We build robot axes, placers and ball-screw drives, and we need one motor that serves all three.
We want an AC servo motor with a built-in absolute encoder, driven by the amplifier we already use.

1. **Output:** 750 W. 2.4 N m continuous at 3000 rpm, 7.2 N m peak, 4500 rpm at most.
2. **Amplifier:** three phases, 200 to 230 V, 5.1 A continuous and 18 A peak.
3. **Response:** rotor inertia no more than 0.8 kg cm².
4. **Position:** 17 bits a turn, answered over an RS-485 pair on 5 V. The turn count must survive power-off, using the 3.6 V battery in the amplifier.
5. **Mounting:** 80 mm square servo face with a 70 h7 pilot, 3 mm high, and four M6 screws on a 90 mm circle. A straight key must reach the screws from behind.
6. **Shaft end:** plain, 19 h6, ending 40 mm ahead of the mounting face. It takes 392 N across the tip together with 147 N along the shaft. Bearings must reach 15,000 h at 3000 rpm under both.
7. **Room:** 160 mm behind the mounting face, within a 95 mm square. Cable exits may rise to 65 mm above the shaft axis.
8. **Mass:** 3.5 kg at most.
9. **Surroundings:** storage at -15 °C, work in air up to 40 °C, IP55 except at the shaft opening and the plugs.
10. **Cables:** separate power and encoder cables, each at least 200 mm long, with the amplifier's four-way and nine-way plugs of 4.2 mm pitch.
11. **Holding:** no holding torque is needed without power.
12. **Volume and cost:** 50,000 a year. A middle-priced product: cost matters, but not at the expense of the ratings.
13. **Maker:** a motor factory with pressing, winding, machining, moulding and clean assembly, which also buys from foundries, forges, extruders, sheet-metal shops, rubber moulders, and board, magnet and bearing suppliers.

**Design reasoning**

## What the shaft load does to the bearings

The bearing centres lie 9.2 and 99.5 mm behind the mounting face, 90.3 mm apart. With 392 N at the tip:

- Front: 392 × 139.5 / 90.3 = 606 N.
- Rear: 392 × 49.2 / 90.3 = 214 N.

The front bearing is a 6005. At a rating of 10.1 kN it lasts (10,100/606)³ million turns, or 25,700 h at 3000 rpm. A 6204 has the same outside and carries more, but is 2 mm wider.

The rear bearing, a 6202, also takes the 147 N thrust and the 90 N of the preload washer. Its equivalent load is 0.56 × 214 + 1.7 × 237 = 523 N. At 7.65 kN that gives 17,400 h, so it sets the motor's bearing life.

At the shaft's 19 mm root the bending stress is 32 × 392 × 37 / (π × 19³) = 22 MPa. The 1.2 mm fillet there about doubles this to 44 MPa, and peak torque adds 5 MPa of shear. C45 bears roughly 250 MPa in endless reversed bending, so the shaft is strong enough.

## Main choices

| Choice | Taken | Alternative | Why it loses |
|---|---|---|---|
| Body | Resin moulded over the stator | Aluminium tube shrunk on the core | Coil heads and wiring board would still need potting, as a second step |
| Stator bore | 33 mm | 35 mm | The active rotor's inertia grows by (35/33)⁴, which brings the total to 0.80 kg cm² with nothing to spare |
| Winding | One coil per tooth, wound on an opened chain | Closed ring, needle-wound | The needle's path through the 2.2 mm slot mouth takes room from the copper |
| Fixed bearing | Rear | Front | Over 102 mm and 70 K, aluminium outgrows steel by 102 × 11.5 × 10⁻⁶ × 70 = 0.08 mm, all of it in the encoder gap; over the rear bearing's 11 mm it is 0.01 |
| Encoder | Optical disc | Magnet and sensor chip | An error of 0.2° is 73 counts |

## Torque from a 33 mm bore

Twelve teeth face ten surface magnets. Each phase has two parallel paths of two 66-turn coils, so 132 turns act in series.

With an assumed 1.0 T fundamental, flux per pole is 1.0 × 0.033 × 0.055 / 5 = 0.363 mWb, and the linkage is 0.93 × 132 × 0.363 = 45 mWb. Torque at 5.1 A is 1.5 × 5 × 0.045 × 5.1 × √2 = 2.4 N m. The same sum gives 8.5 N m at 18 A, which leaves 15% for saturation before the peak falls below 7.2. At 4500 rpm the winding generates about 129 V between lines, under the 200 V supply.

Each coil puts 23 mm² of copper into 41 mm². Laying it that densely needs open access to the tooth. The yoke is therefore cut behind every slot, eleven times up to a hinge and once right through. The wound chain closes on a mandrel and is welded.

The shaft has 0.33 kg cm², the magnets 0.22, and rings, bearings and encoder parts 0.13: 0.68 in all. Glass tape binds the magnets to 32.2 mm, which leaves a 0.4 mm air gap. The balance rings stand 0.05 mm proud of it, which leaves them 0.35 mm of air, and shield the tape as the rotor enters.

## Taking clamp and heat past the resin

Resin is a poor clamp member and a poor conductor. Four aluminium sleeves, keyed into dovetails in the core, run the full 82.5 mm between flange and bracket. M4 bolts through them clamp metal on metal. At 1.6 N m each bolt gives 1.6 / (0.2 × 0.004) = 2 kN at 20 °C. Aluminium grows more than steel, which changes this by 87.5 mm × 11.5 × 10⁻⁶ × 16.5 kN/mm = 17 N/K: about 1.4 kN at -15 °C and 3.2 kN at 90 °C. Cold friction alone holds 4 × 1400 × 0.15 × 0.0405 = 34 N m against the 7.2 N m peak, so the dowels only set the angle.

Copper loss is 3 × 5.1² × 0.48 = 37 W cold and about 50 W hot. Over the 14 mm from core to flange the sleeves pass 200 × 0.0003 / 0.014 = 4.3 W/K. Plain resin over 4000 mm² would pass 0.09 W/K. The sleeves also earth the core.

Four reliefs in the body stay 5.9 mm from the M6 screw axes, enough for a 10 mm head. They leave 2.6 mm of resin over the 72 mm core.

## A glass disc half a millimetre from its mask

The hub seats on a shim against the rear bearing's inner ring. The shim is chosen so that the disc runs 0.5 mm under the mask.

The disc has 0.08 mm of play on its spigot. Left 0.04 mm off centre, its tracks at 17 mm radius would err by 49 counts. It is therefore centred on the turning shaft to 0.005 mm and then glued, which leaves 6 counts.

The board sits on two dowels in the bracket's posts. The bracket runs hot, so lamp and receiver are rated to 125 °C and the connectors to 105 °C.

## Leads out, water kept out

Phase pins rise from a buried wiring board into a potted outlet. The earth lead runs under the outlet to its own screw on the bracket. Feet on the cover squeeze its gasket from 1.5 to 1.0 mm. A barbed rubber bush seals the encoder cable in its outlet's side wall. The shaft passes the flange with 0.5 mm of air and no lip, as the brief allows.

The encoder cable leaves sideways, 47 mm above the shaft axis, and turns forward on a 27 mm radius, four times its thickness. Let out upward at that height, it would arch on the same radius to 47 + 27 + 3.4 = 77 mm, 12 mm too high. The power leads are thin enough to leave upward and bend level over their cap; the top of their sleeve lies at 63 mm.

## Materials and processes at 50,000 a year

| Pieces | Material | Process | What it asks of the shape |
|---|---|---|---|
| Front flange, rear bracket | Aluminium A380 | Die-cast, machined | 0.6 mm stock on cut faces, draft, even floors |
| Stator body | Bakelite | Moulded over the stator, turned from its bore | Stock on both end faces |
| 157 laminations | M270-35A | Stamped | Hinges, weld grooves |
| Insulators, lead outlet and cap, lamp holder | PBT-GF30 | Injection-moulded | Draft; a slide only for the cap's windows |
| Slot liners | PET film | Creased, cut | Constant section |
| Tie sleeves | 6063-T6 | Extruded, cold-drawn, sawn, faced | Constant section |
| Shaft | C45 | Turned, ground | Centre holes at both ends |
| Balance rings; disc hub | Brass C360; 6061-T6 | Turned | Hub: true faces cut in one chucking |
| Tie bolts | 23MnB4 | Headed, rolled, hardened | Shank at rolling diameter |
| Bearing retainer | S355 | Stamped | Flat plate |
| Phase pins | Copper | Bent, tinned | One bend |
| Two boards | FR4 | Etched | Holes set by pins and dowels |
| Encoder cover and outlet | PC V0 | Injection-moulded | Draft; in each a slide for its hole |
| Gasket; bush | Nitrile sponge; NBR | Die-cut; moulded | Drawn free, fitted squeezed |

Bearings, magnets, wire, code disc, mask, lamp, receiver, plugs, screws and dowels are bought.

## Building it and opening it again

1. Wind and close the stator, press in the sleeves, solder the wiring board, mould, and turn the faces from the bore.
2. Fit leads and outlet, then pot.
3. Glue, wrap and balance the rotor.
4. Put the rear bearing and its retainer into the bracket, and add the stator. Lead the rotor in between centres, because the magnets pull sideways.
5. Lay shim and washer in the flange, set the motor on it, tighten the tie bolts and screw down the earth lead.
6. Build the encoder in a clean room, plug in its cable, store its angle to the poles, and fit gasket and cover.

For service, four screws free the cover, and slack in the encoder wires lets it come away before the plug is pulled. The front bearing needs the tie bolts out; the rear one also needs the encoder rebuilt.

## Check against the brief

| Need | Verdict |
|---|---|
| 2.4 / 7.2 N m from 5.1 / 18 A | To be tested; calculated with almost no margin at the rated point, before iron and bearing drag. The hot magnets' field, saturation and drag must be worked out first; if torque falls short, the coil has room for 71 turns |
| 4500 rpm | No-load voltage, 129 V, suffices; torque at speed to be tested |
| Inertia 0.8 kg cm² | Met, 0.68 |
| 17 bits, RS-485, kept turn count | Not shown yet. Disc, receiver and cable cores are drawn, but the board's chips are not in the model. Their circuit, and the lamp's share of the battery current, must be worked out and then tested; the amplifier's protocol must be asked of the buyer. Disc centring adds about 6 counts of error once a turn |
| Mounting face and key access | Met: 80 mm square, pilot 70 h7 × 3 mm, four 6.6 mm holes on 90 mm. The cover's rim stays 5.1 mm from the screw axes; a 5 mm key needs 2.9 |
| Shaft end | Met: plain, 19 h6, ending 40 mm ahead; 44 MPa at its root under the side load |
| Bearings 15,000 h | Rating life met, 17,400 h at the rear; grease life on the hot bracket to be tested |
| 160 mm, 95 mm square, 65 mm | Met. Rigid parts: 140 mm, 82.1 × 82 mm, 58.2 mm at the lead outlet. Cables: 63 mm above the axis, and 44 mm beside it where the square allows 47.5 |
| 3.5 kg | Met, below 3.0 kg |
| 40 °C air | To be tested; winding estimated at up to 116 °C against 130 °C insulation |
| -15 °C storage | Clamp holds at about 1.4 kN; to be tested |
| IP55 | To be tested |
| Cables 200 mm, plugs | Met, about 300 and 240 mm |
| No holding torque | Met; no brake fitted |
| Cost | Not costed; tools, bought parts and disc centring must be priced for 50,000 a year |

The weak spots are the resin's poor conduction, an encoder that lives on a hot bracket, and a shaft gap that would let in oil from a gearbox. The encoder board's temperature at rated load must be worked out, and the winding's measured, before release. Whether any robot axis has an oil-filled gearbox is a question for the buyer; if so, the flange needs a lip seal or the gearbox its own. The cover's rim is also 2 mm wider than the flange, so motors cannot stand flange to flange.

design.py (build123d, millimetres) builds the pieces and their assembly, and ends with product, the parts list, where each made piece names the folder of its shop programs. Its other words: bodies: what moves as one, the first standing still; joins: how the copies of a body hold; joints: a tree, each at 0 in the pose drawn; cables: drawn only; order: each copy with the way it comes from, and how far; show: about six seconds of the product at work; stands: false if it is held, hung or bolted down; mounted: what a wall, door or bench holds; in_place: wound, tied or threaded where it sits; carries: the load of its use; yearly: how many are made in a year; spec: the ratings, loads, sizes and flows of such a product; drives: what moves each axis; tolerances: datums, sizes and fits that matter, by piece. Part 1 of 2:

FILE: design.py
"""750 W AC servo motor with an 80 mm flange, a resin-moulded stator and an optical absolute encoder.

The motor's pieces are drawn as seen from behind: Z runs rearward along the shaft and Y is up.
A station (a name that ends in _AT) is a distance behind the mounting face.
"""
import functools
import math

from build123d import *


# Front flange. Standard face: servo frame 80, pilot 70 h7 (ISO 286), four holes for M6 on a circle of 90
FLANGE, FLANGE_R, FLANGE_T = 80, 7, 7.5
PILOT_D, PILOT_H, PILOT_FIT = 70, 3, 0.015
MOUNT_PCD, MOUNT_D = 90, 6.6
TIE_PCD, TIE_ANGLE = 81, 59
SHAFT_HOLE = 26
FRONT_FLOOR, FRONT_REGISTER, FRONT_BOSS_END = 0.5, 54, 15.4
POCKET_R, POCKET_STEP_R, POCKET_FLOOR, RIB, RIBS = 35.5, 33, 3.5, 2.5, 8
REGISTER_PLAY, LEAD_IN = 0.03, 0.5
DOWEL, DOWEL_L, DOWEL_IN, DOWEL_DRILL, DOWEL_DRILLED, DOWEL_HOLE, DOWEL_SLOT = 2, 8, 5, 1.8, 5.6, 2.1, 2.7  # ISO 2338 pins, pressed into reamed holes
BOARD_DOWEL, BOARD_DOWEL_DRILL, BOARD_DOWEL_HOLE = 2.5, 2.3, 2.48  # m6 pins in undersize holes: the board's dowels aren't shut in, and only their fit holds them
BODY_DOWEL = (37, -10)  # clocks flange and bracket to the body
STOCK, DRAFT, CORE_DRAFT, CAST_R = 0.6, 1.3, 2.5, 0.8  # what the die castings have before they are machined

# Stator body
BODY_AT, BODY_L, BODY_W, BODY_H = 11, 82.5, 80.5, 80
LOBE_X, RELIEF, SIDE_CORNER, CORNER_R, RELIEF_R = 25, (26.3, 27.3), (39.2, 21.5), 1.2, 5
PAD_W, PAD_L, PAD_H, PAD_SEAT, PAD_BLEND, PAD_STEP = 30.5, 16, 4.5, 1, 0.5, (28, 2.4, 0.3)
FRONT_SOCKET, REAR_SOCKET, END_BORE = 4.7, 4.5, 36
BODY_STOCK = 1
EARTH_WAY_W, EARTH_WAY_L, EARTH_WAY_AT, EARTH_WAY, EARTH_FLARE, EARTH_LEAD_Y, LEAD_BEND = 2.6, 5.6, 86.8, (35.4, 38.5), 1.2, 36.5, 6

# Tie sleeves: four aluminium bars, keyed to the core and moulded in
TIE_HOLE, TIE_SLEEVE_CORNER, TIE_SLEEVE_SPAN, TIE_SLEEVE_R = 4.3, (24, 38), (51, 73), 1.5
KEY_ROOT, KEY_W, KEY_ANGLE, KEY_TIGHT = 34.6, 4, 20, 0.08  # the dovetail, which is 0.04 tight on each face
KEY_BAND, KEY_ROOM = 0.02, 0.4  # plus or minus on the faces that meet the core, which are drawn to size; the wiring board's room beside a dovetail

# Stator: twelve teeth in a hinged chain, which is opened for winding
SLOTS, SHEETS, SHEET_T, CORE_AT = 12, 157, 0.35, 25
CORE_D, CORE_BORE, TOOTH_W, SHOE, YOKE, SLOT_MOUTH, SLOT_R = 72, 33, 5, 17.7, 31.2, 2.2, 0.3
HINGE_WEB, HINGE_W, HINGE_L, CUT = 0.4, 0.7, 1.8, 0.02
SEAM_D, CORE_PEG_U, CORE_PEG_HOLE, CORE_PEG_D = 2.4, 32.2, 1.5, 1.4
LINER_T, LINER_OUT, LINER_FLAP, LINER_GAP = 0.35, 2.5, 3, 0.1  # film, overhang at each end, flaps, room to the slot's middle
BRIDGE_H, BRIDGE_R, GUARD_T, GUARD_H, RIM_D, RIM_H, WALL_W, WALL_H, INSULATOR_DRAFT = 3.5, 0.8, 1, 5.5, 69, 6, 7.6, 8.9, 0.6
COIL_GAP, WIRE_D, WRAPPED_L, TAIL_U, TAIL_V, TAIL_IN, TAIL_OUT = 0.1, 0.75, 1.6, 32.6, 5.6, 3, 0.5
RING_BORE, BOARD_T, TAIL_HOLE, TAB_X, TAB_TOP = 46.5, 1.6, 1.3, (-3.5, 7.8), 41
LEAD_PITCH, LEAD_AT, PIN_D, PIN_HOLE, PIN_FOOT, PIN_TOP, PIN_R = 4.2, 86, 1, 1.2, 39, 51, 2

# Lead outlet and its cap
OUTLET_AT, OUTLET_W, OUTLET_L, OUTLET_H = 86.5, 18.6, 10, 13
FOOT_W, FOOT_L, FOOT_H, SILL_H, OUTLET_WALL = 17.6, 8, 3.5, 9.2, 1.4
CELL_W, CELL_L = 3.1, 5.2
CAP_T, CAP_TAB, CAP_TAB_PITCH, WINDOW, WINDOW_X, WINDOW_Z, LEAD_D = 1.7, (3, 1.2), 6, (1.4, 2), (-0.5, 5.2), -1.6, 2
CAP_RECESS = (15.8, 6.4, 0.6)

# Rotor. Standard face: shaft end 19 h6 x 40, plain
TIP_AT, TIP_D, TIP_FIT, ROOT_R, CENTRE_D, CENTRE_PILOT, CENTRE_DEPTH = -40, 19, 0.006, 1.2, 3.6, 1.6, 4
COLLAR_D, ROTOR_CORE_D, NECK_D, SHAFT_END_AT, TAIL_CENTRE, JOURNAL_FIT = 29, 25, 19, 111, 4.2, 0.006  # journals k5
POLES, MAGNET_D, MAGNET_ARC, WRAP_D, GLUE = 10, 31.6, 32, 32.2, 0.04  # with twelve slots, this arc cogs least: under 1% of the rated torque
BALANCE_D, BALANCE_T, HUB_FIT, HUB_DOWEL = 32.3, 3, 0.02, (5.2, 0)
FRONT_BEARING, REAR_BEARING = (25, 47, 12, 32), (15, 35, 11, 21.4)  # 6005 and 6202, sealed and greased: bore, outside, width, inner ring
SHIM, WAVE = (37, 46.8, 0.5), (39.2, 46.6, 0.6, 2.2)  # bore, outside, thickness; the wave washer is 3.9 high when free
REAR_BEARING_AT = 94

# Rear bracket
BRACKET_T, BRACKET_INSET, BRACKET_FLOOR = 9, 0.3, 3
REAR_REGISTER, REAR_BOSS_L, LIP_D = 43, 4, 29
POST_PCD, POST_D, POST_ANGLE, BOSS_D, POST_DOWEL_ANGLE, POST_DRAFT = 52, 7.6, 30, 7.4, 11, 1.8
RETAINER_PCD, RETAINER_D, RETAINER_BORE, RETAINER_T, RETAINER_EAR, RETAINER_NIP = 48, 42, 24, 1.5, 4.5, 0.15
SEAT_RING_D = 40  # the ring under the retainer, which leaves room for the die's steel beside the posts
EARTH_SCREW, EARTH_SEAT_AT, TERMINAL_T, TERMINAL_BARREL, TERMINAL_L, LOCK_WASHER = (13.5, 30), 107, 0.75, 3.3, 9, (3.1, 6.2, 0.8)
GROMMET_PLACE, GROMMET_HOLE, GROMMET_BORE, GROMMET_D, GROMMET_T = (-7.3, 32), 6, 4, 9, 1.5  # the ring terminal passes its hole
TIE_SEAT_AT, TIE_L, TIE_SHANK, TIE_THREAD, TIE_HEAD, TIE_HEAD_H, TIE_KEY, TIE_KEY_DEPTH, TIE_SINK, TIE_CLEAR = 98.5, 95, 3.55, 12, 6.2, 3.5, 3, 2, 6.5, 4.2
M3, M3_CORE, M3_CLEAR, M3_DEPTH, M3_DRILLED, SCREW_L, M4, M4_CORE = 3, 2.5, 3.4, 7.5, 9, 8, 4, 3.3  # ISO metric coarse threads

# Encoder
HUB_D, HUB_BORE_L, HUB_WEB, HUB_SINK, HUB_SPIGOT_L, DISC_PLAY = 20, 6.4, 2.5, 6.5, 1.2, 0.08  # the play is the room to centre the disc's tracks on the shaft
GAP_SHIM = (15, 21, 0.3)  # chosen from 0.1 to 0.5 thick, so that the disc runs 0.5 under the mask
DISC_AT, DISC_D, DISC_BORE, DISC_T, TRACK_R = 118.1, 40, 12, 1, 17
BOARD_AT, BOARD_D, BOARD_HOLE, BOARD_PILOT, BOARD_SLOT, RECEIVER, MASK = 121, 60, 3.2, 2.55, 3.2, (5, 0.9), (4.6, 0.5)
HOLDER_AT, HOLDER_T, HOLDER_W, TOWER_D, TOWER_H, HOLDER_SCREW_R, HOLDER_PEG_R = 110, 2, 7, 10.2, 7, 27, 31.5
PEG_HOLE, PEG_D, PEG_L = 2, 1.9, 2
LAMP_D, LAMP_H, LENS_D, LENS_H, LAMP_LEADS = 7, 5.2, 6.4, 1.4, 2.54
SOCKET_PITCH, SOCKET_L, SOCKET_H, PLUG_OUT = 1.25, 4.05, 4.25, 2.5  # JST GH
CABLE_SOCKET, LAMP_SOCKET = (0, 25), (-24.5, -6)

# Encoder cover and its cable outlet
COVER_END_AT, COVER_H, COVER_LIP, COVER_LIP_SIDE, COVER_LIP_L, COVER_EDGE_R, COVER_DRAFT = 140, 82, 0.4, 0.8, 1.3, 1.2, 0.7
COVER_WALL, COVER_ROOF = 2, 38
COVER_SCREW, SUNK_CORNER, SUNK_DEPTH, SUNK_R = (33, 18), (28.3, 12), 3, 4
WELL_D, WELL_FLOOR, COVER_FOOT_D = 6.4, 2.2, 5.4
GASKET_T, GASKET_FITTED, GASKET_W = 1.5, 1, 3.1
BLOCK_AT, BLOCK_W, BLOCK_L, BLOCK_H, BLOCK_SEAT, BLOCK_WALL, BLOCK_EXIT, BLOCK_DRAFT = 129, 24.4, 16, 15, 40, 1.6, 7, 1  # the cable leaves sideways, at the exit's height over the seat
CABLE_D, BUSH_D, BUSH_PROUD = 6.8, 8.8, 1.2
BUSH_FLANGE, BUSH_STEM, BUSH_SQUEEZE, BUSH_TIGHT = 11.6, 3.5, 0.2, 0.5

# Pigtails, in the product's frame
SLEEVE_D = 7.3
SLEEVE_WAY = [(1, 70, 100.5), (0.5, 54, 98.7), (-0.4, 35, 94.9), (-0.7, 16, 90.7), (-0.7, -5, 86), (-2, -20.4, 81), (-5, -32.8, 76.2),
              (-11, -42, 73.6), (-19, -50, 73.5), (-27.5, -56.3, 74.7), (-37, -62.2, 77.4), (-47, -67, 81.4), (-58, -71, 87), (-70, -74.3, 94), (-83, -77.2, 101.7),
              (-96, -79.4, 109.4), (-110, -81.5, 117.8), (-119.3, -83, 123.7)]
ENCODER_WAY = [(-27, 125.4, 88), (-36.9, 115.5, 88), (-40.5, 102, 88), (-40.5, 80, 88), (-40, 55, 88), (-39.5, 30, 88), (-39, 15.5, 86.6),
               (-39, 1, 83), (-40.5, -13, 74.5), (-45.4, -24.4, 66.4), (-53, -33.6, 61.3), (-62.4, -41, 59.6), (-73, -46, 60), (-83, -49.3, 63.2)]
POWER_PLUG = Location((-148, -87.6, 139.4), (24, -50, 157))
ENCODER_PLUG = Location((-94.6, -49.4, 69.2), (-8, -55, -60))
HOOD_W, HOOD_SIDE, HOOD_SCREW, HOOD_SEAT, HOOD_POCKET = 22.4, [(5.2, 0), (5.2, 7.5), (8.5, 13.5), (8.5, 18)], (7.4, 3.8), 3.2, 14

# Sizes that follow from the others
AXIS_H = COVER_H / 2
CORE_L = SHEETS * SHEET_T
CORE_END_AT = CORE_AT + CORE_L
RING_AT = CORE_END_AT + WALL_H
BRACKET_AT = BODY_AT + BODY_L
GASKET_AT = BRACKET_AT + BRACKET_T
COVER_AT = GASKET_AT + GASKET_FITTED
COVER_L = COVER_END_AT - COVER_AT
FRONT_BEARING_AT = FRONT_FLOOR + SHIM[2] + WAVE[3]
RETAINER_AT = REAR_BEARING_AT + REAR_BEARING[2]
HUB_AT = RETAINER_AT + GAP_SHIM[2]
HUB_L = DISC_AT - HUB_AT + HUB_SPIGOT_L
OUTLET_SEAT = BODY_H / 2 + PAD_H - PAD_SEAT
HALF_SLOT = 180 / SLOTS
TEETH = [2 * HALF_SLOT * k for k in range(SLOTS)]
KEYS = [60, 120, 240, 300]
SEAMS = [HALF_SLOT, *[a for a in TEETH if a not in KEYS]]  # the first shuts the chain
DOWEL_OUT = DOWEL_L - DOWEL_IN
TAIL_L = WALL_H + BOARD_T + TAIL_OUT - RIM_H + TAIL_IN
LEAD_X = [LEAD_PITCH * (k - 1.5) for k in range(4)]  # earth, U, W, V
LINED = (SHOE + LINER_T, YOKE - LINER_T, TOOTH_W / 2 + LINER_T)  # what the liners leave of a slot: from, to, and from the tooth's middle


def polar(radius, angle):
    return radius * math.cos(math.radians(angle)), radius * math.sin(math.radians(angle))


def turned(point, angle):
    c, s = polar(1, angle)
    return point[0] * c - point[1] * s, point[0] * s + point[1] * c


def four(x, y):
    return [(x, y), (-x, y), (-x, -y), (x, -y)]


def rise(length, angle):
    return length * math.tan(math.radians(angle))


TIES = four(*polar(TIE_PCD / 2, TIE_ANGLE))
MOUNTS = four(*polar(MOUNT_PCD / 2, 45))
CORE_PEGS = [polar(CORE_PEG_U, a) for a in TEETH]
COVER_SCREWS = four(*COVER_SCREW)
POSTS = [polar(POST_PCD / 2, POST_ANGLE + 120 * k) for k in range(3)]
BOARD_DOWELS = [polar(POST_PCD / 2, POST_ANGLE + POST_DOWEL_ANGLE + 120 * k) for k in (1, 2)]
RETAINER_SCREWS = [polar(RETAINER_PCD / 2, POST_ANGLE + 60 + 120 * k) for k in range(3)]
TAIL_PAIR = [(TAIL_U, -TAIL_V), (TAIL_U, TAIL_V)]
TAILS = [turned(place, a) for a in TEETH for place in TAIL_PAIR]
HOLDER_SCREW, HOLDER_PEG = (-HOLDER_SCREW_R, 0), (-HOLDER_PEG_R, 0)


def level(z):
    return Plane.XY.offset(z)


def outline(grow=0.0, top=BODY_H / 2, corner=CORNER_R):
    """The section that body, bracket, gasket and cover share: flat top and bottom, crowned sides, four reliefs."""
    with BuildSketch() as section:
        with BuildLine():
            upper = [SIDE_CORNER, RELIEF, (LOBE_X, top - grow)]
            Polyline(*upper, *[(-x, y) for x, y in upper[::-1]])
            mirror(about=Plane.XZ)
            for side in (1, -1):
                ThreePointArc((side * SIDE_CORNER[0], SIDE_CORNER[1]), (side * BODY_W / 2, 0), (side * SIDE_CORNER[0], -SIDE_CORNER[1]))
        make_face()
        if grow:
            offset(amount=grow, kind=Kind.INTERSECTION)
        by_radius = section.vertices().sort_by(lambda v: math.hypot(v.X, v.Y))
        fillet(by_radius[:4], RELIEF_R - grow)
        fillet([v for v in section.vertices() if min((Vector(v) - Vector(c)).length for c in by_radius[4:]) < 0.01], corner)
    return section.sketch


def spun(points):
    """A half section through (radius, z), ready to be revolved about Z."""
    with BuildSketch(Plane.XZ) as half:
        with BuildLine():
            Polyline(*points, close=True)
        make_face()
    return half.sketch


def rounds(places, d, z):
    with BuildSketch(level(z)) as circles:
        with Locations(*places):
            Circle(d / 2)
    return circles.sketch


def drafted(sketch, height, angle):
    """A prism on the sketch that narrows by its draft as it rises."""
    with BuildPart() as prism:
        extrude(sketch, height, dir=(0, 0, 1))
        ends = prism.faces().filter_by(Plane.XY).sort_by(Axis.Z)
        draft(prism.faces() - ends, level(ends[0].center().Z), angle)
    return prism.part


def tube(bore, outside, length):
    with BuildPart() as ring:
        with BuildSketch():
            Circle(outside / 2)
            Circle(bore / 2, mode=Mode.SUBTRACT)
        extrude(amount=length)
    return ring.part


def dowel_holes(places, z, way=-1, d=DOWEL, drill=DOWEL_DRILL):
    """Reamed holes that go in from the level z, with the rest of the drilled hole under them."""
    with BuildPart() as holes:
        extrude(rounds(places, d, z), way * DOWEL_IN)
        extrude(rounds(places, drill, z), way * DOWEL_DRILLED)
    return holes.part


def dowel_slot(place, width, z, toward=(0, 0), length=DOWEL_SLOT):
    """A slot that takes a dowel closely across, and leaves it free toward what centres the piece."""
    with BuildSketch(level(z)) as slot:
        with Locations(place):
            SlotOverall(length, width, rotation=math.degrees(math.atan2(place[1] - toward[1], place[0] - toward[0])))
    return slot.sketch


# ---------------------------------------------------------------- housing

@functools.cache
def flange_casting():
    """The front flange as it leaves the die; the parting lies in the stock of the mounting face."""
    seat, boss, top = FRONT_BEARING[1] / 2, FRONT_REGISTER / 2, FRONT_BOSS_END + STOCK
    with BuildPart() as casting:
        with BuildSketch(level(-STOCK)):
            Rectangle(2 * FLANGE, 2 * FLANGE)
        extrude(amount=FLANGE_T + STOCK)
        add(drafted(level(FLANGE_T) * outline(0.1, FLANGE / 2 + 1), BODY_AT + STOCK - FLANGE_T, DRAFT))
        with BuildSketch(level(-STOCK)):
            RectangleRounded(FLANGE, FLANGE, FLANGE_R)
        extrude(amount=top, taper=DRAFT, mode=Mode.INTERSECT)
        extrude(rounds([(0, 0)], PILOT_D + 2 * STOCK, -STOCK), STOCK - PILOT_H, taper=CORE_DRAFT)
        fillet(casting.faces().filter_by(Plane.XY).sort_by(Axis.Z)[1].inner_wires()[0].edges(), CAST_R)
        revolve(spun([(0, BODY_AT), (boss + 0.6, BODY_AT), (boss + 0.4, top), (0, top)]))
        # the pocket between bearing boss and wall, and its ribs
        pocket = [(boss + 0.5, BODY_AT + 2), (boss + 1, FRONT_FLOOR), (POCKET_STEP_R - 0.2, FRONT_FLOOR), (POCKET_STEP_R, POCKET_FLOOR),
                  (POCKET_R - 0.5, POCKET_FLOOR), (POCKET_R, BODY_AT + 2)]
        with BuildSketch(Plane.XZ) as section:
            with BuildLine():
                Polyline(*pocket, close=True)
            make_face()
            fillet(section.vertices().filter_by_position(Axis.Y, 0, BODY_AT), CAST_R + 0.2)
        revolve(mode=Mode.SUBTRACT)
        with BuildSketch():
            with PolarLocations((boss + POCKET_R) / 2, RIBS):
                Rectangle(POCKET_R - boss + 1.5, RIB + 0.6)
        extrude(amount=FLANGE_T + 1, taper=CORE_DRAFT)
        fillet(casting.edges(Select.NEW), CAST_R)
        # cored seat and holes
        floor, hole = FRONT_FLOOR + STOCK, SHAFT_HOLE / 2 - STOCK
        revolve(spun([(0, -PILOT_H), (hole - 0.2, -PILOT_H), (hole + 0.1, floor), (seat - 1.6, floor), (seat - 0.8, floor + 0.8), (seat - 0.25, top), (0, top)]), mode=Mode.SUBTRACT)
        extrude(rounds(MOUNTS, MOUNT_D - STOCK, FLANGE_T), -FLANGE_T - STOCK, taper=CORE_DRAFT, mode=Mode.SUBTRACT)
        extrude(rounds(TIES, M4_CORE - 0.2, BODY_AT + STOCK), -FLANGE_T, taper=2, mode=Mode.SUBTRACT)
    return casting.part


def make_front_flange():
    pilot, register, seat, hole = (PILOT_D - PILOT_FIT) / 2, (FRONT_REGISTER - REGISTER_PLAY) / 2, FRONT_BEARING[1] / 2, SHAFT_HOLE / 2
    end, c = FRONT_BOSS_END, LEAD_IN
    with BuildPart() as flange:
        add(flange_casting())
        # mounting face and pilot
        revolve(spun([(FLANGE, 0), (pilot, 0), (pilot, c - PILOT_H), (pilot - c, -PILOT_H), (FLANGE, -PILOT_H - 1)]), mode=Mode.SUBTRACT)
        # rear face, register, bearing seat and shaft hole
        revolve(spun([(FLANGE, BODY_AT), (register, BODY_AT), (register, end - c), (register - c, end), (seat + c, end), (seat, end - c), (seat, FRONT_FLOOR),
                      (hole, FRONT_FLOOR), (hole, -PILOT_H), (0, -PILOT_H), (0, end + 2), (FLANGE, end + 2)]), mode=Mode.SUBTRACT)
        with Locations(*MOUNTS):
            Hole(MOUNT_D / 2)
        with Locations(level(BODY_AT)), Locations(*TIES):
            CounterSinkHole(M4 / 2, M4 / 2 + 0.3, counter_sink_angle=90)
        add(dowel_holes([BODY_DOWEL], BODY_AT), mode=Mode.SUBTRACT)
    return flange.part


def tooth_side(u, gap=LINER_GAP + LINER_T):
    """How far from the tooth's middle a line lies at u that keeps the gap from the slot's middle; the coil ends at the liner's flaps."""
    return rise(u, HALF_SLOT) - gap / math.cos(math.radians(HALF_SLOT))


def coil_block(inner, outer):
    """The outside of a coil on the tooth along +X; it is thicker where the slot is wider."""
    build = tooth_side(outer) - LINED[2]
    with BuildPart() as block:
        with BuildSketch(Plane.YZ.offset(outer)):
            with Locations((0, CORE_L / 2)):
                RectangleRounded(2 * tooth_side(outer), CORE_L + 2 * (BRIDGE_H + build), BRIDGE_H - LINER_OUT + build)
        extrude(amount=inner - outer, taper=HALF_SLOT)
    return block.part


def ring_board_outline():
    with BuildSketch() as board:
        Circle(RIM_D / 2)
        with Locations((sum(TAB_X) / 2, TAB_TOP)):
            RectangleRounded(TAB_X[1] - TAB_X[0], TAB_TOP, 1, align=(Align.CENTER, Align.MAX))
        fillet([v for v in board.vertices() if v.Y > 0 and abs(math.hypot(v.X, v.Y) - RIM_D / 2) < 0.01], 1)
        Circle(RING_BORE / 2, mode=Mode.SUBTRACT)
    return board.sketch


def key_corners(angle, tight=0.0):
    """The dovetail behind a tooth, from its root to a little outside the core."""
    root, depth = (KEY_W + tight) / 2, CORE_D / 2 + 0.5 - KEY_ROOT
    neck = root - rise(depth, KEY_ANGLE)
    return [turned(p, angle) for p in ((KEY_ROOT - tight / 2, root), (KEY_ROOT - tight / 2, -root), (KEY_ROOT + depth, -neck), (KEY_ROOT + depth, neck))]


def tie_sleeve_section():
    """The upper right sleeve about the motor's axis: it lies on the core's back and closes round the tie bolt."""
    (right, top), (low, high) = TIE_SLEEVE_CORNER, TIE_SLEEVE_SPAN
    with BuildSketch() as section:
        Polygon((0, 0), (right, rise(right, low)), (right, top), (rise(top, 90 - high), top), align=None)
        fillet(section.vertices().sort_by(Axis.Y)[1:], TIE_SLEEVE_R)
        Circle((CORE_D - KEY_TIGHT) / 2, mode=Mode.SUBTRACT)
        Polygon(*key_corners(KEYS[0], KEY_TIGHT), align=None)
    return section.sketch


SLEEVE_TURNS = [Rot(0, 0, 0), Rot(0, 180, 0), Rot(0, 0, 180), Rot(180, 0, 0)]


def make_tie_sleeve():
    """Takes the tie bolt's clamp off the resin, earths core and flange, and leads the core's heat to the flange. Drawn about the bolt."""
    with BuildPart() as sleeve:
        with BuildSketch(level(-BODY_L / 2)):
            add(Pos(-TIES[0][0], -TIES[0][1]) * tie_sleeve_section())
            Circle(TIE_HOLE / 2, mode=Mode.SUBTRACT)
        extrude(amount=BODY_L)
    return sleeve.part


@functools.cache
def wound_stator():
    """The room that core, insulators, coils, wiring board and pins take in the resin, from the core's front face; the resin that creeps between the wires is left out"""
    inner, outer = LINED[:2]
    with BuildPart() as pole:
        add(coil_block(inner - 0.5, outer + 0.5))
        extrude(rounds(TAIL_PAIR, PIN_D, CORE_L), WALL_H + BOARD_T + TAIL_OUT)
    with BuildSketch() as bridges:  # from the rim to the sleeves' dovetails
        with Locations(*[Rot(0, 0, a) * Pos(KEY_ROOT, 0) for a in KEYS]):
            Rectangle(1, KEY_W + 0.6)
    with BuildPart() as stator:
        with BuildSketch():
            Circle(CORE_D / 2)
            with Locations(*[polar(CORE_D / 2, a) for a in SEAMS]):
                Circle(SEAM_D / 2, mode=Mode.SUBTRACT)
        extrude(amount=CORE_L)
        extrude(rounds([(0, 0)], RIM_D, -GUARD_H), CORE_L + 2 * GUARD_H)
        with BuildSketch(level(-WALL_H)):
            Circle(RIM_D / 2)
            add(bridges.sketch)
            RegularPolygon(outer - COIL_GAP, SLOTS, major_radius=False, rotation=HALF_SLOT, mode=Mode.SUBTRACT)
        extrude(amount=CORE_L + 2 * WALL_H)
        with Locations((0, 0, CORE_L)):  # where the coils come close to the wiring board
            add(tube(2 * (outer - BRIDGE_H), RIM_D, WALL_H))
        with PolarLocations(0, SLOTS):
            add(pole.part)
        extrude(level(CORE_L + WALL_H) * (ring_board_outline() + bridges.sketch), BOARD_T)
        with Locations(*[(x, PIN_FOOT, LEAD_AT - CORE_AT) for x in LEAD_X[1:]]):
            add(make_phase_pin())
        with BuildSketch(level(-GUARD_H)):  # the bore, and the slots' mouths, which the resin fills up to the liners
            Circle(CORE_BORE / 2)
            mouth = [corner[:2] for corner in slot_corners()]
            with PolarLocations(0, SLOTS, HALF_SLOT):
                Polygon(*mouth[:2], (SHOE / polar(1, HALF_SLOT)[0], 0), *mouth[-2:], align=None)
        extrude(amount=CORE_L + 2 * GUARD_H, mode=Mode.SUBTRACT)
    return stator.part


def tie_sleeve_rooms(beyond=0.0):
    """The four sleeves with their holes shut, from the body's front face."""
    with BuildPart() as room:
        extrude(tie_sleeve_section(), BODY_L / 2 + beyond, both=True)
    return [Pos(0, 0, BODY_L / 2) * turn * room.part for turn in SLEEVE_TURNS]


def body_skin():
    """The resin's outside, with stock on both end faces. The halves part on the level plane through the axis."""
    with BuildPart() as skin:
        extrude(level(-BODY_STOCK) * outline(), BODY_L + 2 * PAD_L)
        with BuildSketch(Plane.XZ.offset(-BODY_H / 2)):
            with Locations((0, BODY_L - PAD_L)):
                RectangleRounded(PAD_W, 2 * PAD_L, 0.8, align=(Align.CENTER, Align.MIN))
        extrude(amount=-PAD_H, taper=2)
        deck, top = skin.faces().filter_by(Plane.XZ).sort_by(Axis.Y)[-2:]
        fillet(top.edges() + deck.inner_wires()[0].edges(), PAD_BLEND)
        with BuildSketch(Plane.XZ.offset(-BODY_H / 2 - PAD_H)):
            with Locations((0, BODY_L - PAD_STEP[1])):
                Rectangle(PAD_STEP[0], PAD_L, align=(Align.CENTER, Align.MIN))
        extrude(amount=PAD_STEP[2], taper=5, mode=Mode.SUBTRACT)
        split(bisect_by=level(BODY_L + BODY_STOCK), keep=Keep.BOTTOM)
    return skin.part


def body_cores():
    """What the mould's steel keeps free: from the front, from the rear and from above. A cone at each end leads the rotor into the bore."""
    front, rear, middle = -BODY_STOCK, BODY_L + BODY_STOCK, BODY_L / 2
    a, b = CORE_AT - BODY_AT - GUARD_H - LEAD_IN, CORE_END_AT - BODY_AT + GUARD_H + LEAD_IN
    with BuildPart() as front_core:
        socket, floor = FRONT_REGISTER / 2 - 0.5, FRONT_SOCKET
        revolve(spun([(0, front), (socket + 0.1, front), (socket, floor), (END_BORE / 2, floor), (CORE_BORE / 2, a), (CORE_BORE / 2, middle), (0, middle)]))
        extrude(dowel_slot(BODY_DOWEL, DOWEL_HOLE + 0.08, front), BODY_STOCK + DOWEL_OUT + 0.5, taper=0.6)
    with BuildPart() as top_core:
        with BuildSketch(Plane.XZ.offset(-OUTLET_SEAT - PAD_SEAT)):
            with Locations((0, OUTLET_AT - BODY_AT)):
                Rectangle(FOOT_W + 0.2, FOOT_L + 0.2)
        extrude(amount=PAD_SEAT, taper=2)
        with BuildSketch(Plane.XZ.offset(-OUTLET_SEAT)):
            with Locations((LEAD_X[0], EARTH_WAY_AT - BODY_AT)):
                Rectangle(EARTH_WAY_W + 0.2, EARTH_WAY_L)
        extrude(amount=OUTLET_SEAT - EARTH_WAY[0] + 0.1, taper=0.6)
    with BuildPart() as rear_core:
        socket, floor = REAR_REGISTER / 2 - 0.5, BODY_L - REAR_SOCKET
        revolve(spun([(0, rear), (socket + 0.1, rear), (socket, floor), (END_BORE / 2, floor), (CORE_BORE / 2, b), (CORE_BORE / 2, middle), (0, middle)]))
        extrude(dowel_slot(BODY_DOWEL, DOWEL_HOLE + 0.08, rear), -BODY_STOCK - DOWEL_OUT - 0.5, taper=0.6)
        with BuildSketch(level(rear)):
            with Locations((LEAD_X[0], sum(EARTH_WAY) / 2)):
                Rectangle(EARTH_WAY_W, EARTH_WAY[1] - EARTH_WAY[0])
        extrude(amount=OUTLET_AT - BODY_AT - rear, taper=0.6)
        with BuildSketch(level(BODY_L - EARTH_FLARE)):  # the way's floor falls toward the bracket's pocket
            with Locations((LEAD_X[0], EARTH_WAY[0])):
                Rectangle(EARTH_WAY_W - 0.4, 1, align=(Align.CENTER, Align.MIN))
        extrude(amount=EARTH_FLARE + BODY_STOCK, taper=-45)
        add(top_core.part, mode=Mode.SUBTRACT)
    return front_core.part, rear_core.part, top_core.part


@functools.cache
def make_stator_body():
    """Resin moulded over the wound stator and its sleeves; both faces and registers are turned afterwards, the faces level with the sleeves' ends."""
    front, rear, c = FRONT_REGISTER / 2, REAR_REGISTER / 2, LEAD_IN
    with BuildPart() as body:
        add(body_skin())
        for core in body_cores():
            add(core, mode=Mode.SUBTRACT)
        with Locations((0, 0, CORE_AT - BODY_AT)):
            add(wound_stator(), mode=Mode.SUBTRACT)
        add(tie_sleeve_rooms(BODY_STOCK), mode=Mode.SUBTRACT)
        revolve(spun([(0, -2), (BODY_W, -2), (BODY_W, 0), (front + c, 0), (front, c), (front, FRONT_SOCKET), (0, FRONT_SOCKET)]), mode=Mode.SUBTRACT)
        floor = BODY_L - REAR_SOCKET
        revolve(spun([(0, floor), (rear, floor), (rear, BODY_L - c), (rear + c, BODY_L), (BODY_W, BODY_L), (BODY_W, BODY_L + 2), (0, BODY_L + 2)]), mode=Mode.SUBTRACT)
    return body.part


RETAINER_SEAT = RETAINER_AT - RETAINER_NIP - BRACKET_AT
POST_TOP, HOLDER_SEAT, EARTH_SEAT = BOARD_AT - BRACKET_AT, HOLDER_AT - BRACKET_AT, EARTH_SEAT_AT - BRACKET_AT
REAR_SHOULDER = REAR_BEARING_AT - BRACKET_AT


def retainer_seat(z):
    """A ring round the bearing, with an arm out to each of the retainer's screws."""
    with BuildSketch(level(z)) as seat:
        Circle(SEAT_RING_D / 2)
        for screw in RETAINER_SCREWS:
            SlotCenterPoint(Vector(screw) / 2, screw, BOSS_D)
        on_ring = seat.vertices().filter_by(lambda v: abs(math.hypot(v.X, v.Y) - SEAT_RING_D / 2) < 0.01)
        fillet([v for screw in RETAINER_SCREWS for v in on_ring.sort_by_distance((*screw, 0))[:2]], CAST_R)
    return seat.sketch


@functools.cache
def bracket_casting():
    """The rear bracket as it leaves the die; the parting lies in the stock of its front face."""
    seat, boss, depth = REAR_BEARING[1] / 2, REAR_REGISTER / 2, BRACKET_T - BRACKET_FLOOR
    with BuildPart() as casting:
        add(drafted(level(-STOCK) * outline(-BRACKET_INSET, BODY_H / 2 - BRACKET_INSET / 2), BRACKET_T + STOCK, DRAFT))
        # retainer seat, posts and bosses on the encoder's side
        extrude(rounds(POSTS[:1], POST_D, BRACKET_T), POST_TOP + STOCK - BRACKET_T, taper=POST_DRAFT)
        with BuildSketch(level(BRACKET_T)):  # two posts are drawn out for the board's dowels
            for screw, dowel in zip(POSTS[1:], BOARD_DOWELS):
                SlotCenterPoint((Vector(screw) + Vector(dowel)) / 2, dowel, POST_D)
        extrude(amount=POST_TOP + STOCK - BRACKET_T, taper=POST_DRAFT)
        extrude(rounds([EARTH_SCREW], BOSS_D, BRACKET_T), EARTH_SEAT + STOCK - BRACKET_T, taper=CORE_DRAFT)
        with BuildSketch(level(BRACKET_T)):
            with Locations((-(HOLDER_SCREW_R + HOLDER_PEG_R) / 2 + 0.3, 0)):
                SlotCenterToCenter(HOLDER_PEG_R - HOLDER_SCREW_R - 0.6, HOLDER_W)
        extrude(amount=HOLDER_SEAT + STOCK - BRACKET_T, taper=CORE_DRAFT)
        extrude(retainer_seat(BRACKET_T), RETAINER_SEAT + STOCK - BRACKET_T, taper=CORE_DRAFT)
        fillet([e for foot in casting.faces().filter_by(Plane.XY).sort_by(Axis.Z)[1].inner_wires() for e in foot.edges()], CAST_R - 0.2)
        # pockets on the motor's side, between ribs and bosses
        with BuildSketch(level(-STOCK), mode=Mode.PRIVATE) as pockets:
            Circle(POCKET_R)
            with Locations(GROMMET_PLACE):
                Circle(GROMMET_D / 2 + 1.1)
            Circle(boss + STOCK, mode=Mode.SUBTRACT)
            with Locations(*COVER_SCREWS, *RETAINER_SCREWS):
                Circle(BOSS_D / 2, mode=Mode.SUBTRACT)
            with PolarLocations(POCKET_R, 3, POST_ANGLE + 60):
                Rectangle(POCKET_R, RIB - 0.5, mode=Mode.SUBTRACT)
            fillet(pockets.vertices(), 0.9)
        for pocket in pockets.sketch.faces():
            add(drafted(pocket, depth + STOCK, CORE_DRAFT), mode=Mode.SUBTRACT)
        fillet(casting.edges().filter_by_position(Axis.Z, depth - 0.01, depth + 0.01), CAST_R - 0.2)
        extrude(rounds([(0, 0)], 2 * (boss + STOCK) - 0.2, -STOCK), -REAR_BOSS_L, taper=CORE_DRAFT)
        # cored seat and holes
        floor, top, lip, front = REAR_SHOULDER + STOCK, RETAINER_SEAT + STOCK, LIP_D / 2 - STOCK, -REAR_BOSS_L - STOCK
        revolve(spun([(0, front), (lip - 0.2, front), (lip + 0.1, floor), (seat - 1.55, floor), (seat - 0.75, floor + 0.8), (seat - 0.25, top), (0, top)]), mode=Mode.SUBTRACT)
        extrude(rounds(TIES, TIE_CLEAR - 0.4, BRACKET_T), -BRACKET_T - STOCK, taper=CORE_DRAFT, mode=Mode.SUBTRACT)
        extrude(rounds([GROMMET_PLACE], GROMMET_D + 1.2, BRACKET_T), GROMMET_T - BRACKET_FLOOR, taper=5, mode=Mode.SUBTRACT)
        extrude(rounds([GROMMET_PLACE], GROMMET_HOLE + 0.2, depth + GROMMET_T), -GROMMET_T, taper=4, mode=Mode.SUBTRACT)
    return casting.part


def make_rear_bracket():
    register, seat, lip, c = (REAR_REGISTER - REGISTER_PLAY) / 2, REAR_BEARING[1] / 2, LIP_D / 2, LEAD_IN
    with BuildPart() as bracket:
        add(bracket_casting())
        # front face, register, lip and bearing seat
        revolve(spun([(BODY_W, 0), (register, 0), (register, c - REAR_BOSS_L), (register - c, -REAR_BOSS_L), (lip, -REAR_BOSS_L), (lip, REAR_SHOULDER), (seat, REAR_SHOULDER),
                      (seat, RETAINER_SEAT - c), (seat + c, RETAINER_SEAT), (0, RETAINER_SEAT), (0, -REAR_BOSS_L - 2), (BODY_W, -REAR_BOSS_L - 2)]), mode=Mode.SUBTRACT)
        # seats of retainer, board, lamp holder and earth terminal
        extrude(retainer_seat(RETAINER_SEAT), 1, mode=Mode.SUBTRACT)
        for places, z in ((POSTS + BOARD_DOWELS, POST_TOP), ([HOLDER_SCREW, HOLDER_PEG], HOLDER_SEAT), ([EARTH_SCREW], EARTH_SEAT)):
            extrude(rounds(places, BOSS_D + 1, z), 1, mode=Mode.SUBTRACT)
        with Locations(*COVER_SCREWS, EARTH_SCREW):
            Hole(M3 / 2)
        for places, z in ((POSTS, POST_TOP), ([HOLDER_SCREW], HOLDER_SEAT), (RETAINER_SCREWS, RETAINER_SEAT)):
            extrude(rounds(places, M3, z), -M3_DEPTH, mode=Mode.SUBTRACT)
            extrude(rounds(places, M3_CORE, z), -M3_DRILLED if z == POST_TOP else -z, mode=Mode.SUBTRACT)
        extrude(rounds([HOLDER_PEG], PEG_HOLE, HOLDER_SEAT), -PEG_L - 1, mode=Mode.SUBTRACT)
        with Locations(level(BRACKET_T)), Locations(*TIES):
            CounterBoreHole(TIE_CLEAR / 2, TIE_SINK / 2, GASKET_AT - TIE_SEAT_AT)
        add([dowel_holes(BOARD_DOWELS, POST_TOP, d=BOARD_DOWEL_HOLE, drill=BOARD_DOWEL_DRILL), dowel_holes([BODY_DOWEL], 0, 1)], mode=Mode.SUBTRACT)
    return bracket.part


def make_tie_bolt():
    """M4 through bolt with a small head, which fits inside the bracket's corner; the shank has the rolling diameter.
    Tightened to 1.6 N m it draws bracket, sleeve and flange together with 2 kN."""
    with BuildPart() as bolt:
        tip, shank, head = -TIE_L, TIE_SHANK / 2, TIE_HEAD / 2
        revolve(spun([(0, tip), (M4 / 2, tip), (M4 / 2, tip + TIE_THREAD), (shank, tip + TIE_THREAD), (shank, -0.2), (shank + 0.2, 0), (head, 0), (head, TIE_HEAD_H - 0.3),
                      (head - 0.3, TIE_HEAD_H), (0, TIE_HEAD_H)]))
        with BuildSketch(level(TIE_HEAD_H)):
            RegularPolygon(TIE_KEY / 2 + 0.03, 6, major_radius=False)
        extrude(amount=-TIE_KEY_DEPTH, mode=Mode.SUBTRACT)
    return bolt.part


# ---------------------------------------------------------------- stator

def slot_corners():
    """One slot about +X, as (x, y, corner radius), from its mouth round to its mouth."""
    mouth = SLOT_MOUTH / 2
    side = [(CORE_BORE / 2 - 1.5, mouth, 0), (*turned((SHOE, -tooth_side(SHOE, mouth)), HALF_SLOT), 0), (*turned((SHOE, -TOOTH_W / 2), HALF_SLOT), SLOT_R),
            (*turned((YOKE, -TOOTH_W / 2), HALF_SLOT), SLOT_R)]
    return [(x, -y, r) for x, y, r in side] + [(YOKE / math.cos(math.radians(HALF_SLOT)), 0, 0)] + side[::-1]


HINGE_U = CORE_D / 2 - HINGE_WEB - HINGE_W / 2
HINGES = [a + HALF_SLOT for a in TEETH[1:]]
CUTS = [(HALF_SLOT, (CORE_D - SEAM_D) / 2), *[(a, HINGE_U - HINGE_W / 2) for a in HINGES]]  # angle, and the radius of the groove or hinge that the cut runs out to


def make_lamination():
    """The yoke is sheared behind each slot: eleven times up to a hinge, once right through, where the wound ring is welded shut."""
    with BuildSketch() as slot:
        Polygon(*[c[:2] for c in slot_corners()], align=None)
        fillet([slot.vertices().sort_by_distance((x, y, 0))[0] for x, y, r in slot_corners() if r], SLOT_R)
    with BuildPart() as sheet:
        with BuildSketch():
            Circle(CORE_D / 2)
            Circle(CORE_BORE / 2, mode=Mode.SUBTRACT)
            with PolarLocations(0, SLOTS, HALF_SLOT):
                add(slot.sketch, mode=Mode.SUBTRACT)
            with Locations(*[Rot(0, 0, a) * Pos(HINGE_U, 0) for a in HINGES]):
                SlotOverall(HINGE_L, HINGE_W, rotation=90, mode=Mode.SUBTRACT)
            for a, end in CUTS:
                with Locations(Rot(0, 0, a) * Pos(YOKE, 0)):
                    Rectangle(end - YOKE + HINGE_W / 2, CUT, align=(Align.MIN, Align.CENTER), mode=Mode.SUBTRACT)
            with Locations(*[polar(CORE_D / 2, a) for a in SEAMS]):  # grooves for the laser seams, which also key the core in the resin
                Circle(SEAM_D / 2, mode=Mode.SUBTRACT)
            for a in KEYS:
                Polygon(*key_corners(a), align=None, mode=Mode.SUBTRACT)
            with Locations(*CORE_PEGS):
                Circle(CORE_PEG_HOLE / 2, mode=Mode.SUBTRACT)
        extrude(amount=SHEET_T)
    return sheet.part


def make_end_insulator():
    """Caps one end of the tooth along +X. The liners stand up along its flanks; its rim holds the coil's two terminal pins, and its wall carries the wiring board."""
    with BuildSketch() as rim:
        Circle(RIM_D / 2)
        with Locations((YOKE, 0)):
            Rectangle(RIM_D, 2 * tooth_side(YOKE), align=(Align.MIN, Align.CENTER), mode=Mode.INTERSECT)
    with BuildPart() as insulator:
        add(drafted(rim.sketch, WALL_H, INSULATOR_DRAFT))
        with BuildSketch(level(WALL_H)):
            with Locations((TAIL_U, WALL_W), (TAIL_U, -WALL_W)):
                Rectangle(WALL_W, WALL_W)
        extrude(amount=RIM_H - WALL_H, taper=1, mode=Mode.SUBTRACT)
        with BuildSketch(Plane.YZ.offset(SHOE - GUARD_T / 2)) as bridge:
            Rectangle(TOOTH_W, BRIDGE_H, align=(Align.CENTER, Align.MIN))
            fillet(bridge.vertices().group_by(Axis.Y)[-1], BRIDGE_R)
        extrude(amount=YOKE - SHOE + GUARD_T)
        with BuildSketch():  # the guard keeps the coil's end out of the bore
            with Locations((SHOE - GUARD_T / 2, 0)):
                Rectangle(GUARD_T, 2 * tooth_side(SHOE - GUARD_T, SLOT_MOUTH / 2))
        extrude(amount=GUARD_H, taper=INSULATOR_DRAFT)
        extrude(rounds(CORE_PEGS[:1], CORE_PEG_D, 0), -PEG_L, taper=1)
        chamfer(insulator.edges().group_by(Axis.Z)[0], 0.3)
        extrude(rounds(TAIL_PAIR, PIN_D, RIM_H), -TAIL_IN, mode=Mode.SUBTRACT)
    return insulator.part


LINER_L = CORE_L + 2 * LINER_OUT


def liner_corners(inset=0.0):
    """The liner's outside, or a line so far inside it, from the corner between shoe and tooth: flap, lip, web, foot, flap."""
    a, b, flap = SHOE + inset, YOKE - inset, polar(LINER_FLAP, HALF_SLOT)[0]
    flank = [(u, tooth_side(u, LINER_GAP + inset)) for u in (SHOE + flap + rise(inset, HALF_SLOT), a, b, YOKE - flap + rise(inset, HALF_SLOT))]
    return [(u - SHOE, v - TOOTH_W / 2) for u, v in (*flank[:2], (a, TOOTH_W / 2 + inset), (b, TOOTH_W / 2 + inset), *flank[2:])]


def make_slot_liner():
    """Polyester film round one side of a coil, longer than the core at both ends: its web lies on the tooth's flank (y = 0), and its flaps are folded over the finished coil."""
    outside, inside = liner_corners(), liner_corners(LINER_T)
    with BuildPart() as liner:
        with BuildSketch(level(-LINER_L / 2)) as section:
            Polygon(*outside, *inside[::-1], align=None)
            for corners, radius in ((inside, LINER_T), (outside, 2 * LINER_T)):
                fillet([section.vertices().sort_by_distance((*c, 0))[0] for c in corners[1:-1]], radius)
        extrude(amount=LINER_L, dir=(0, 0, 1))
    return liner.part


def make_coil():
    """66 turns of 0.67 wire, laid in layers on the open tooth, which has room for 71: 23 mm2 of copper in 41 mm2, 0.48 ohm. Each end is wrapped round a terminal pin."""
    inner, outer, side = LINED
    with BuildPart() as coil:
        add(coil_block(inner + COIL_GAP, outer - COIL_GAP))
        with BuildSketch(Plane.YZ.offset(inner)):
            with Locations((0, CORE_L / 2)):
                RectangleRounded(2 * side, CORE_L + 2 * BRIDGE_H, BRIDGE_H - LINER_OUT)
        extrude(amount=outer - inner, mode=Mode.SUBTRACT)
        with BuildSketch(Plane.YZ.offset(outer - 1)):
            with Locations(*[(v, CORE_L + RIM_H + WRAPPED_L / 3) for _, v in TAIL_PAIR]):
                Circle(WIRE_D / 2)
        extrude(amount=TAIL_U - outer + 0.3)
        extrude(rounds(TAIL_PAIR, PIN_D + 2 * WIRE_D, CORE_L + RIM_H), WRAPPED_L)
        extrude(rounds(TAIL_PAIR, PIN_D, CORE_L + RIM_H), WRAPPED_L, mode=Mode.SUBTRACT)
    return coil.part


def make_terminal_pin():
    with BuildPart() as pin:
        extrude(rounds([(0, 0)], PIN_D, 0), TAIL_L)
        chamfer(pin.edges().filter_by(GeomType.CIRCLE), 0.35)
    return pin.part


def make_wiring_board():
    """Four flats let it pass the sleeves' dovetails."""
    with BuildPart() as board:
        with BuildSketch():
            add(ring_board_outline())
            with Locations(*[Rot(0, 0, a) * Pos(KEY_ROOT - KEY_ROOM, 0) for a in KEYS]):
                Rectangle(KEY_ROOM, 3 * KEY_W, align=(Align.MIN, Align.CENTER), mode=Mode.SUBTRACT)
        extrude(amount=BOARD_T)
        with Locations(*TAILS):
            Hole(TAIL_HOLE / 2)
        with Locations(*[(x, PIN_FOOT) for x in LEAD_X[1:]]):
            Hole(PIN_HOLE / 2)
    return board.part


PIN_REACH = RING_AT + BOARD_T + TAIL_OUT - LEAD_AT


def make_phase_pin():
    with BuildPart() as pin:
        with BuildLine():
            FilletPolyline((0, 0, PIN_REACH), (0, 0, 0), (0, PIN_TOP - PIN_FOOT, 0), radius=PIN_R)
        with BuildSketch(level(PIN_REACH)):
            Circle(PIN_D / 2)
        sweep()
    return pin.part


def make_lead_outlet():
    """Stands on the body's pad, Z up and -Y to the front: one cell for each lead."""
    with BuildPart() as outlet:
        with BuildSketch(level(FOOT_H)):
            Rectangle(FOOT_W, FOOT_L)
        extrude(amount=-FOOT_H, taper=1)
        with BuildSketch(level(FOOT_H)):
            RectangleRounded(OUTLET_W, OUTLET_L, 0.6)
        extrude(amount=OUTLET_H - FOOT_H, taper=0.7)
        with BuildSketch(level(OUTLET_H)):  # the cap's room, open to the front
            with Locations((0, -OUTLET_WALL)):
                Rectangle(OUTLET_W - 2 * OUTLET_WALL, OUTLET_L)
        extrude(amount=SILL_H - OUTLET_H, taper=0.7, mode=Mode.SUBTRACT)
        with BuildSketch(level(SILL_H)):
            with Locations(*[(x * 0.97, 0) for x in LEAD_X]):
                RectangleRounded(CELL_W, CELL_L, 0.5)
        extrude(amount=-SILL_H, taper=0.55, mode=Mode.SUBTRACT)
        with BuildSketch(level(SILL_H)):  # notches for the cap's tabs
            with Locations((0, -OUTLET_L / 2)), GridLocations(CAP_TAB_PITCH, 0, 3, 1):
                Rectangle(CAP_TAB[0] + 0.2, 2 * OUTLET_WALL - 0.2)
        extrude(amount=-CAP_TAB[1] - 0.1, taper=1, mode=Mode.SUBTRACT)
    return outlet.part

def make_outlet_cap():
    """Its underside lies on the outlet's top; the apron closes the outlet's front."""
    apron, front = OUTLET_H - SILL_H - 0.1, -OUTLET_L / 2 + 0.1
    with BuildPart() as cap:
        with BuildSketch():
            RectangleRounded(OUTLET_W - 0.4, -2 * front, 0.6)
        extrude(amount=CAP_T, taper=3)
        fillet(cap.edges().group_by(Axis.Z)[-1], 0.4)
        with BuildSketch(level(CAP_T)):
            RectangleRounded(*CAP_RECESS[:2], 0.8)
        extrude(amount=-CAP_RECESS[2], taper=5, mode=Mode.SUBTRACT)
        with BuildSketch():
            with Locations((0, front + 0.6)):
                Rectangle(OUTLET_W - 2 * OUTLET_WALL - 0.2, 1.2)
        extrude(amount=-apron, taper=0.7)
        with BuildSketch(level(-apron)):
            with Locations((0, front + 0.6)), GridLocations(CAP_TAB_PITCH, 0, 3, 1):
                Rectangle(CAP_TAB[0], 1)
        extrude(amount=-CAP_TAB[1], taper=1)
        with BuildSketch(Plane.XZ.offset(-front)):
            with Locations(*[(x, WINDOW_Z) for x in WINDOW_X]):
                Rectangle(*WINDOW)
        extrude(amount=-0.6, taper=2, mode=Mode.SUBTRACT)
        with Locations(*[(x, LEAD_AT - OUTLET_AT) for x in LEAD_X]):
            Hole(LEAD_D / 2 + 0.1)
    return cap.part


def make_outlet_potting():
    """Fills the outlet round pins and leads, and the earth lead's way under it: it seals them and takes their pull."""
    places = [(-x, LEAD_AT - OUTLET_AT) for x in LEAD_X]
    outlet, cap = make_lead_outlet(), Pos(0, 0, OUTLET_H) * make_outlet_cap()
    with BuildPart() as potting:
        Box(OUTLET_W - 2 * OUTLET_WALL, OUTLET_L - 2 * OUTLET_WALL, OUTLET_H, align=(Align.CENTER, Align.CENTER, Align.MIN))
        add([outlet, cap], mode=Mode.SUBTRACT)
        with BuildSketch():
            with Locations((places[0][0], EARTH_WAY_AT - OUTLET_AT)):
                Rectangle(EARTH_WAY_W + 0.2, EARTH_WAY_L)
        extrude(amount=EARTH_WAY[0] - OUTLET_SEAT, taper=0.6)
        with BuildLine():
            low = EARTH_LEAD_Y - OUTLET_SEAT
            FilletPolyline((*places[0], 0), (*places[0], low), (places[0][0], OUTLET_L, low), radius=LEAD_BEND)
        sweep(rounds(places[:1], LEAD_D, 0), mode=Mode.SUBTRACT)
        for cells, d, z in ((places[:1], LEAD_D, 0), (places[1:], PIN_D, 0), (places[1:], LEAD_D, PIN_TOP - OUTLET_SEAT)):
            extrude(rounds(cells, d, z), OUTLET_H, mode=Mode.SUBTRACT)
    return potting.part


# ---------------------------------------------------------------- rotor

def shaft_steps():
    """The shaft from tip to tail: (diameter, station where it ends)."""
    return [(TIP_D - TIP_FIT, -PILOT_H), (FRONT_BEARING[0] + JOURNAL_FIT, FRONT_BEARING_AT + FRONT_BEARING[2]), (COLLAR_D, CORE_AT - BALANCE_T),
            (ROTOR_CORE_D - GLUE, CORE_END_AT + BALANCE_T + 1), (NECK_D, REAR_BEARING_AT), (REAR_BEARING[0] + JOURNAL_FIT, RETAINER_AT - 0.5), (REAR_BEARING[0] - HUB_FIT, SHAFT_END_AT)]


def shaft_profile():
    """(radius, station) along the shaft's outside, with a chamfer on each edge that a ring passes."""
    (tip, a), (front, b), (collar, c), (core, d), (neck, e), (rear, f), (tail, end) = [(d / 2, z) for d, z in shaft_steps()]
    k = LEAD_IN
    return [(tip - k, TIP_AT), (tip, TIP_AT + k), (tip, a), (front - k, a), (front, a + k), (front, b), (collar, b), (collar, c), (core, c), (core, d - k), (core - k, d),
            (neck, d), (neck, e), (rear, e), (rear, f), (tail, f), (tail, end - k), (tail - k, end)]


def make_shaft():
    cone = (CENTRE_D - CENTRE_PILOT) / 2 / math.tan(math.radians(30))
    with BuildPart() as shaft:
        with BuildSketch(Plane.XZ) as half:
            with BuildLine():
                Polyline((0, TIP_AT), *shaft_profile(), (0, SHAFT_END_AT), close=True)
            make_face()
            fillet(half.vertices().sort_by_distance((*shaft_profile()[2], 0))[0], ROOT_R)
        revolve()
        # centre hole DIN 332 A at the tip; tapped hole for the disc hub at the tail
        revolve(spun([(0, TIP_AT), (CENTRE_D / 2, TIP_AT), (CENTRE_PILOT / 2, TIP_AT + cone), (CENTRE_PILOT / 2, TIP_AT + CENTRE_DEPTH), (0, TIP_AT + CENTRE_DEPTH)]), mode=Mode.SUBTRACT)
        end, sink = SHAFT_END_AT, (TAIL_CENTRE - M3) / 2 / math.tan(math.radians(30))
        revolve(spun([(0, end), (TAIL_CENTRE / 2, end), (M3 / 2, end - sink), (M3 / 2, end - M3_DEPTH), (M3_CORE / 2, end - M3_DEPTH), (M3_CORE / 2, end - M3_DRILLED), (0, end - M3_DRILLED)]), mode=Mode.SUBTRACT)
        add(dowel_holes([HUB_DOWEL], end), mode=Mode.SUBTRACT)
    return shaft.part


def make_magnet():
    with BuildPart() as magnet:
        core, out = ROTOR_CORE_D / 2, MAGNET_D / 2
        revolve(spun([(core, 0), (out, 0), (out, CORE_L), (core, CORE_L)]), revolution_arc=MAGNET_ARC)
    return magnet.part


def make_magnet_wrap():
    return tube(MAGNET_D, WRAP_D, CORE_L)


def make_balance_ring():
    """It stands a little proud of the wrap and shields its end on the way into the bore."""
    with BuildPart() as ring:
        add(tube(ROTOR_CORE_D, BALANCE_D, BALANCE_T))
        chamfer(ring.edges().filter_by(GeomType.CIRCLE), LEAD_IN)
    return ring.part


def inner_ring(bore, outside, width, shoulder):
    return tube(bore, shoulder, width)


def outer_ring(bore, outside, width, shoulder):
    """With its balls and both seals, which lie 0.3 below the faces."""
    a, b, c = shoulder / 2 + 0.05, outside / 2 - 0.16 * (outside - bore), outside / 2
    with BuildPart() as ring:
        revolve(spun([(a, 0.3), (b, 0.3), (b, 0), (c, 0), (c, width), (b, width), (b, width - 0.3), (a, width - 0.3)]))
    return ring.part


def make_front_bearing_inner():
    return inner_ring(*FRONT_BEARING)


def make_front_bearing_outer():
    return outer_ring(*FRONT_BEARING)


def make_rear_bearing_inner():
    return inner_ring(*REAR_BEARING)


def make_rear_bearing_outer():
    return outer_ring(*REAR_BEARING)


def make_shim():
    return tube(*SHIM)


def make_gap_shim():
    return tube(*GAP_SHIM)


def make_wave_washer():
    bore, outside, thick, high = WAVE
    wave = (high - thick) / 2
    rims = [Edge.make_spline([(*polar(d / 2, a), wave + polar(wave, 3 * a)[0]) for a in range(0, 360, 10)], periodic=True) for d in (bore, outside)]
    with BuildPart() as washer:
        extrude(Face.make_surface_from_curves(*rims), amount=thick, dir=(0, 0, 1))
    return washer.part


def retainer_corners():
    """A three-cornered plate as (x, y, corner radius): an ear at each screw, flats that clear the posts."""
    corners = []
    for k in range(3):
        ear, tip, flat = POST_ANGLE + 60 + 120 * k, RETAINER_PCD / 2 + RETAINER_EAR, RETAINER_D / 2
        corners += [(*turned((tip, v), ear), 3) for v in (-RETAINER_EAR, RETAINER_EAR)] + [(*turned((flat, v), ear + 60), 3) for v in (-6, 6)]
    return corners


def make_bearing_retainer():
    with BuildPart() as plate:
        with BuildSketch() as blank:
            Polygon(*[c[:2] for c in retainer_corners()], align=None)
            fillet(blank.vertices(), retainer_corners()[0][2])
            Circle(RETAINER_BORE / 2, mode=Mode.SUBTRACT)
            with Locations(*RETAINER_SCREWS):
                Circle(M3_CLEAR / 2, mode=Mode.SUBTRACT)
        extrude(amount=RETAINER_T)
    return plate.part


# ---------------------------------------------------------------- encoder

def make_disc_hub():
    bore, out, spigot, seat = REAR_BEARING[0] / 2, HUB_D / 2, (DISC_BORE - DISC_PLAY) / 2, DISC_AT - HUB_AT
    with BuildPart() as hub:
        revolve(spun([(bore + 0.3, 0), (out, 0), (out, seat), (spigot, seat), (spigot, HUB_L - 0.3), (spigot - 0.3, HUB_L), (0, HUB_L), (0, HUB_BORE_L), (bore, HUB_BORE_L), (bore, 0.3)]))
        with Locations((0, 0, HUB_L)):
            CounterBoreHole(M3_CLEAR / 2, HUB_SINK / 2, HUB_L - HUB_BORE_L - HUB_WEB)
        extrude(rounds([HUB_DOWEL], DOWEL_HOLE, HUB_BORE_L), DOWEL_OUT, mode=Mode.SUBTRACT)
    return hub.part


def make_code_disc():
    return tube(DISC_BORE, DISC_D, DISC_T)


def make_lamp_holder():
    """Holds the lamp under the disc's tracks; drawn about the lamp, with screw and peg toward -X."""
    screw, peg = (TRACK_R - HOLDER_SCREW_R, 0), (TRACK_R - HOLDER_PEG_R, 0)
    with BuildPart() as holder:
        with BuildSketch():
            with Locations((peg[0] / 2 + 0.5, 0)):
                SlotCenterToCenter(-peg[0] - 1, HOLDER_W)
        extrude(amount=HOLDER_T, taper=1)
        extrude(rounds([(0, 0)], TOWER_D, 0), TOWER_H, taper=1)
        extrude(rounds([peg], PEG_D, 0), -PEG_L, taper=1)
        chamfer(holder.edges().group_by(Axis.Z)[0], 0.3)
        extrude(rounds([(0, 0)], LAMP_D + 0.2, TOWER_H), HOLDER_T - TOWER_H, taper=0.7, mode=Mode.SUBTRACT)
        with Locations((0, 0), screw):
            Hole(M3_CLEAR / 2 - 0.1)
    return holder.part


def make_lamp():
    """A point source at the focus of its own lens."""
    with BuildPart() as lamp:
        with BuildSketch(Plane.XZ):
            with BuildLine():
                rim = Polyline((0, LAMP_H), (0, 0), (LAMP_D / 2, 0), (LAMP_D / 2, LAMP_H - LENS_H), (LENS_D / 2, LAMP_H - LENS_H))
                TangentArc(rim @ 0, rim @ 1, tangent=(1, 0))
            make_face()
        revolve()
        extrude(rounds([(-LAMP_LEADS / 2, 0), (LAMP_LEADS / 2, 0)], 0.5, 0), -4)
    return lamp.part
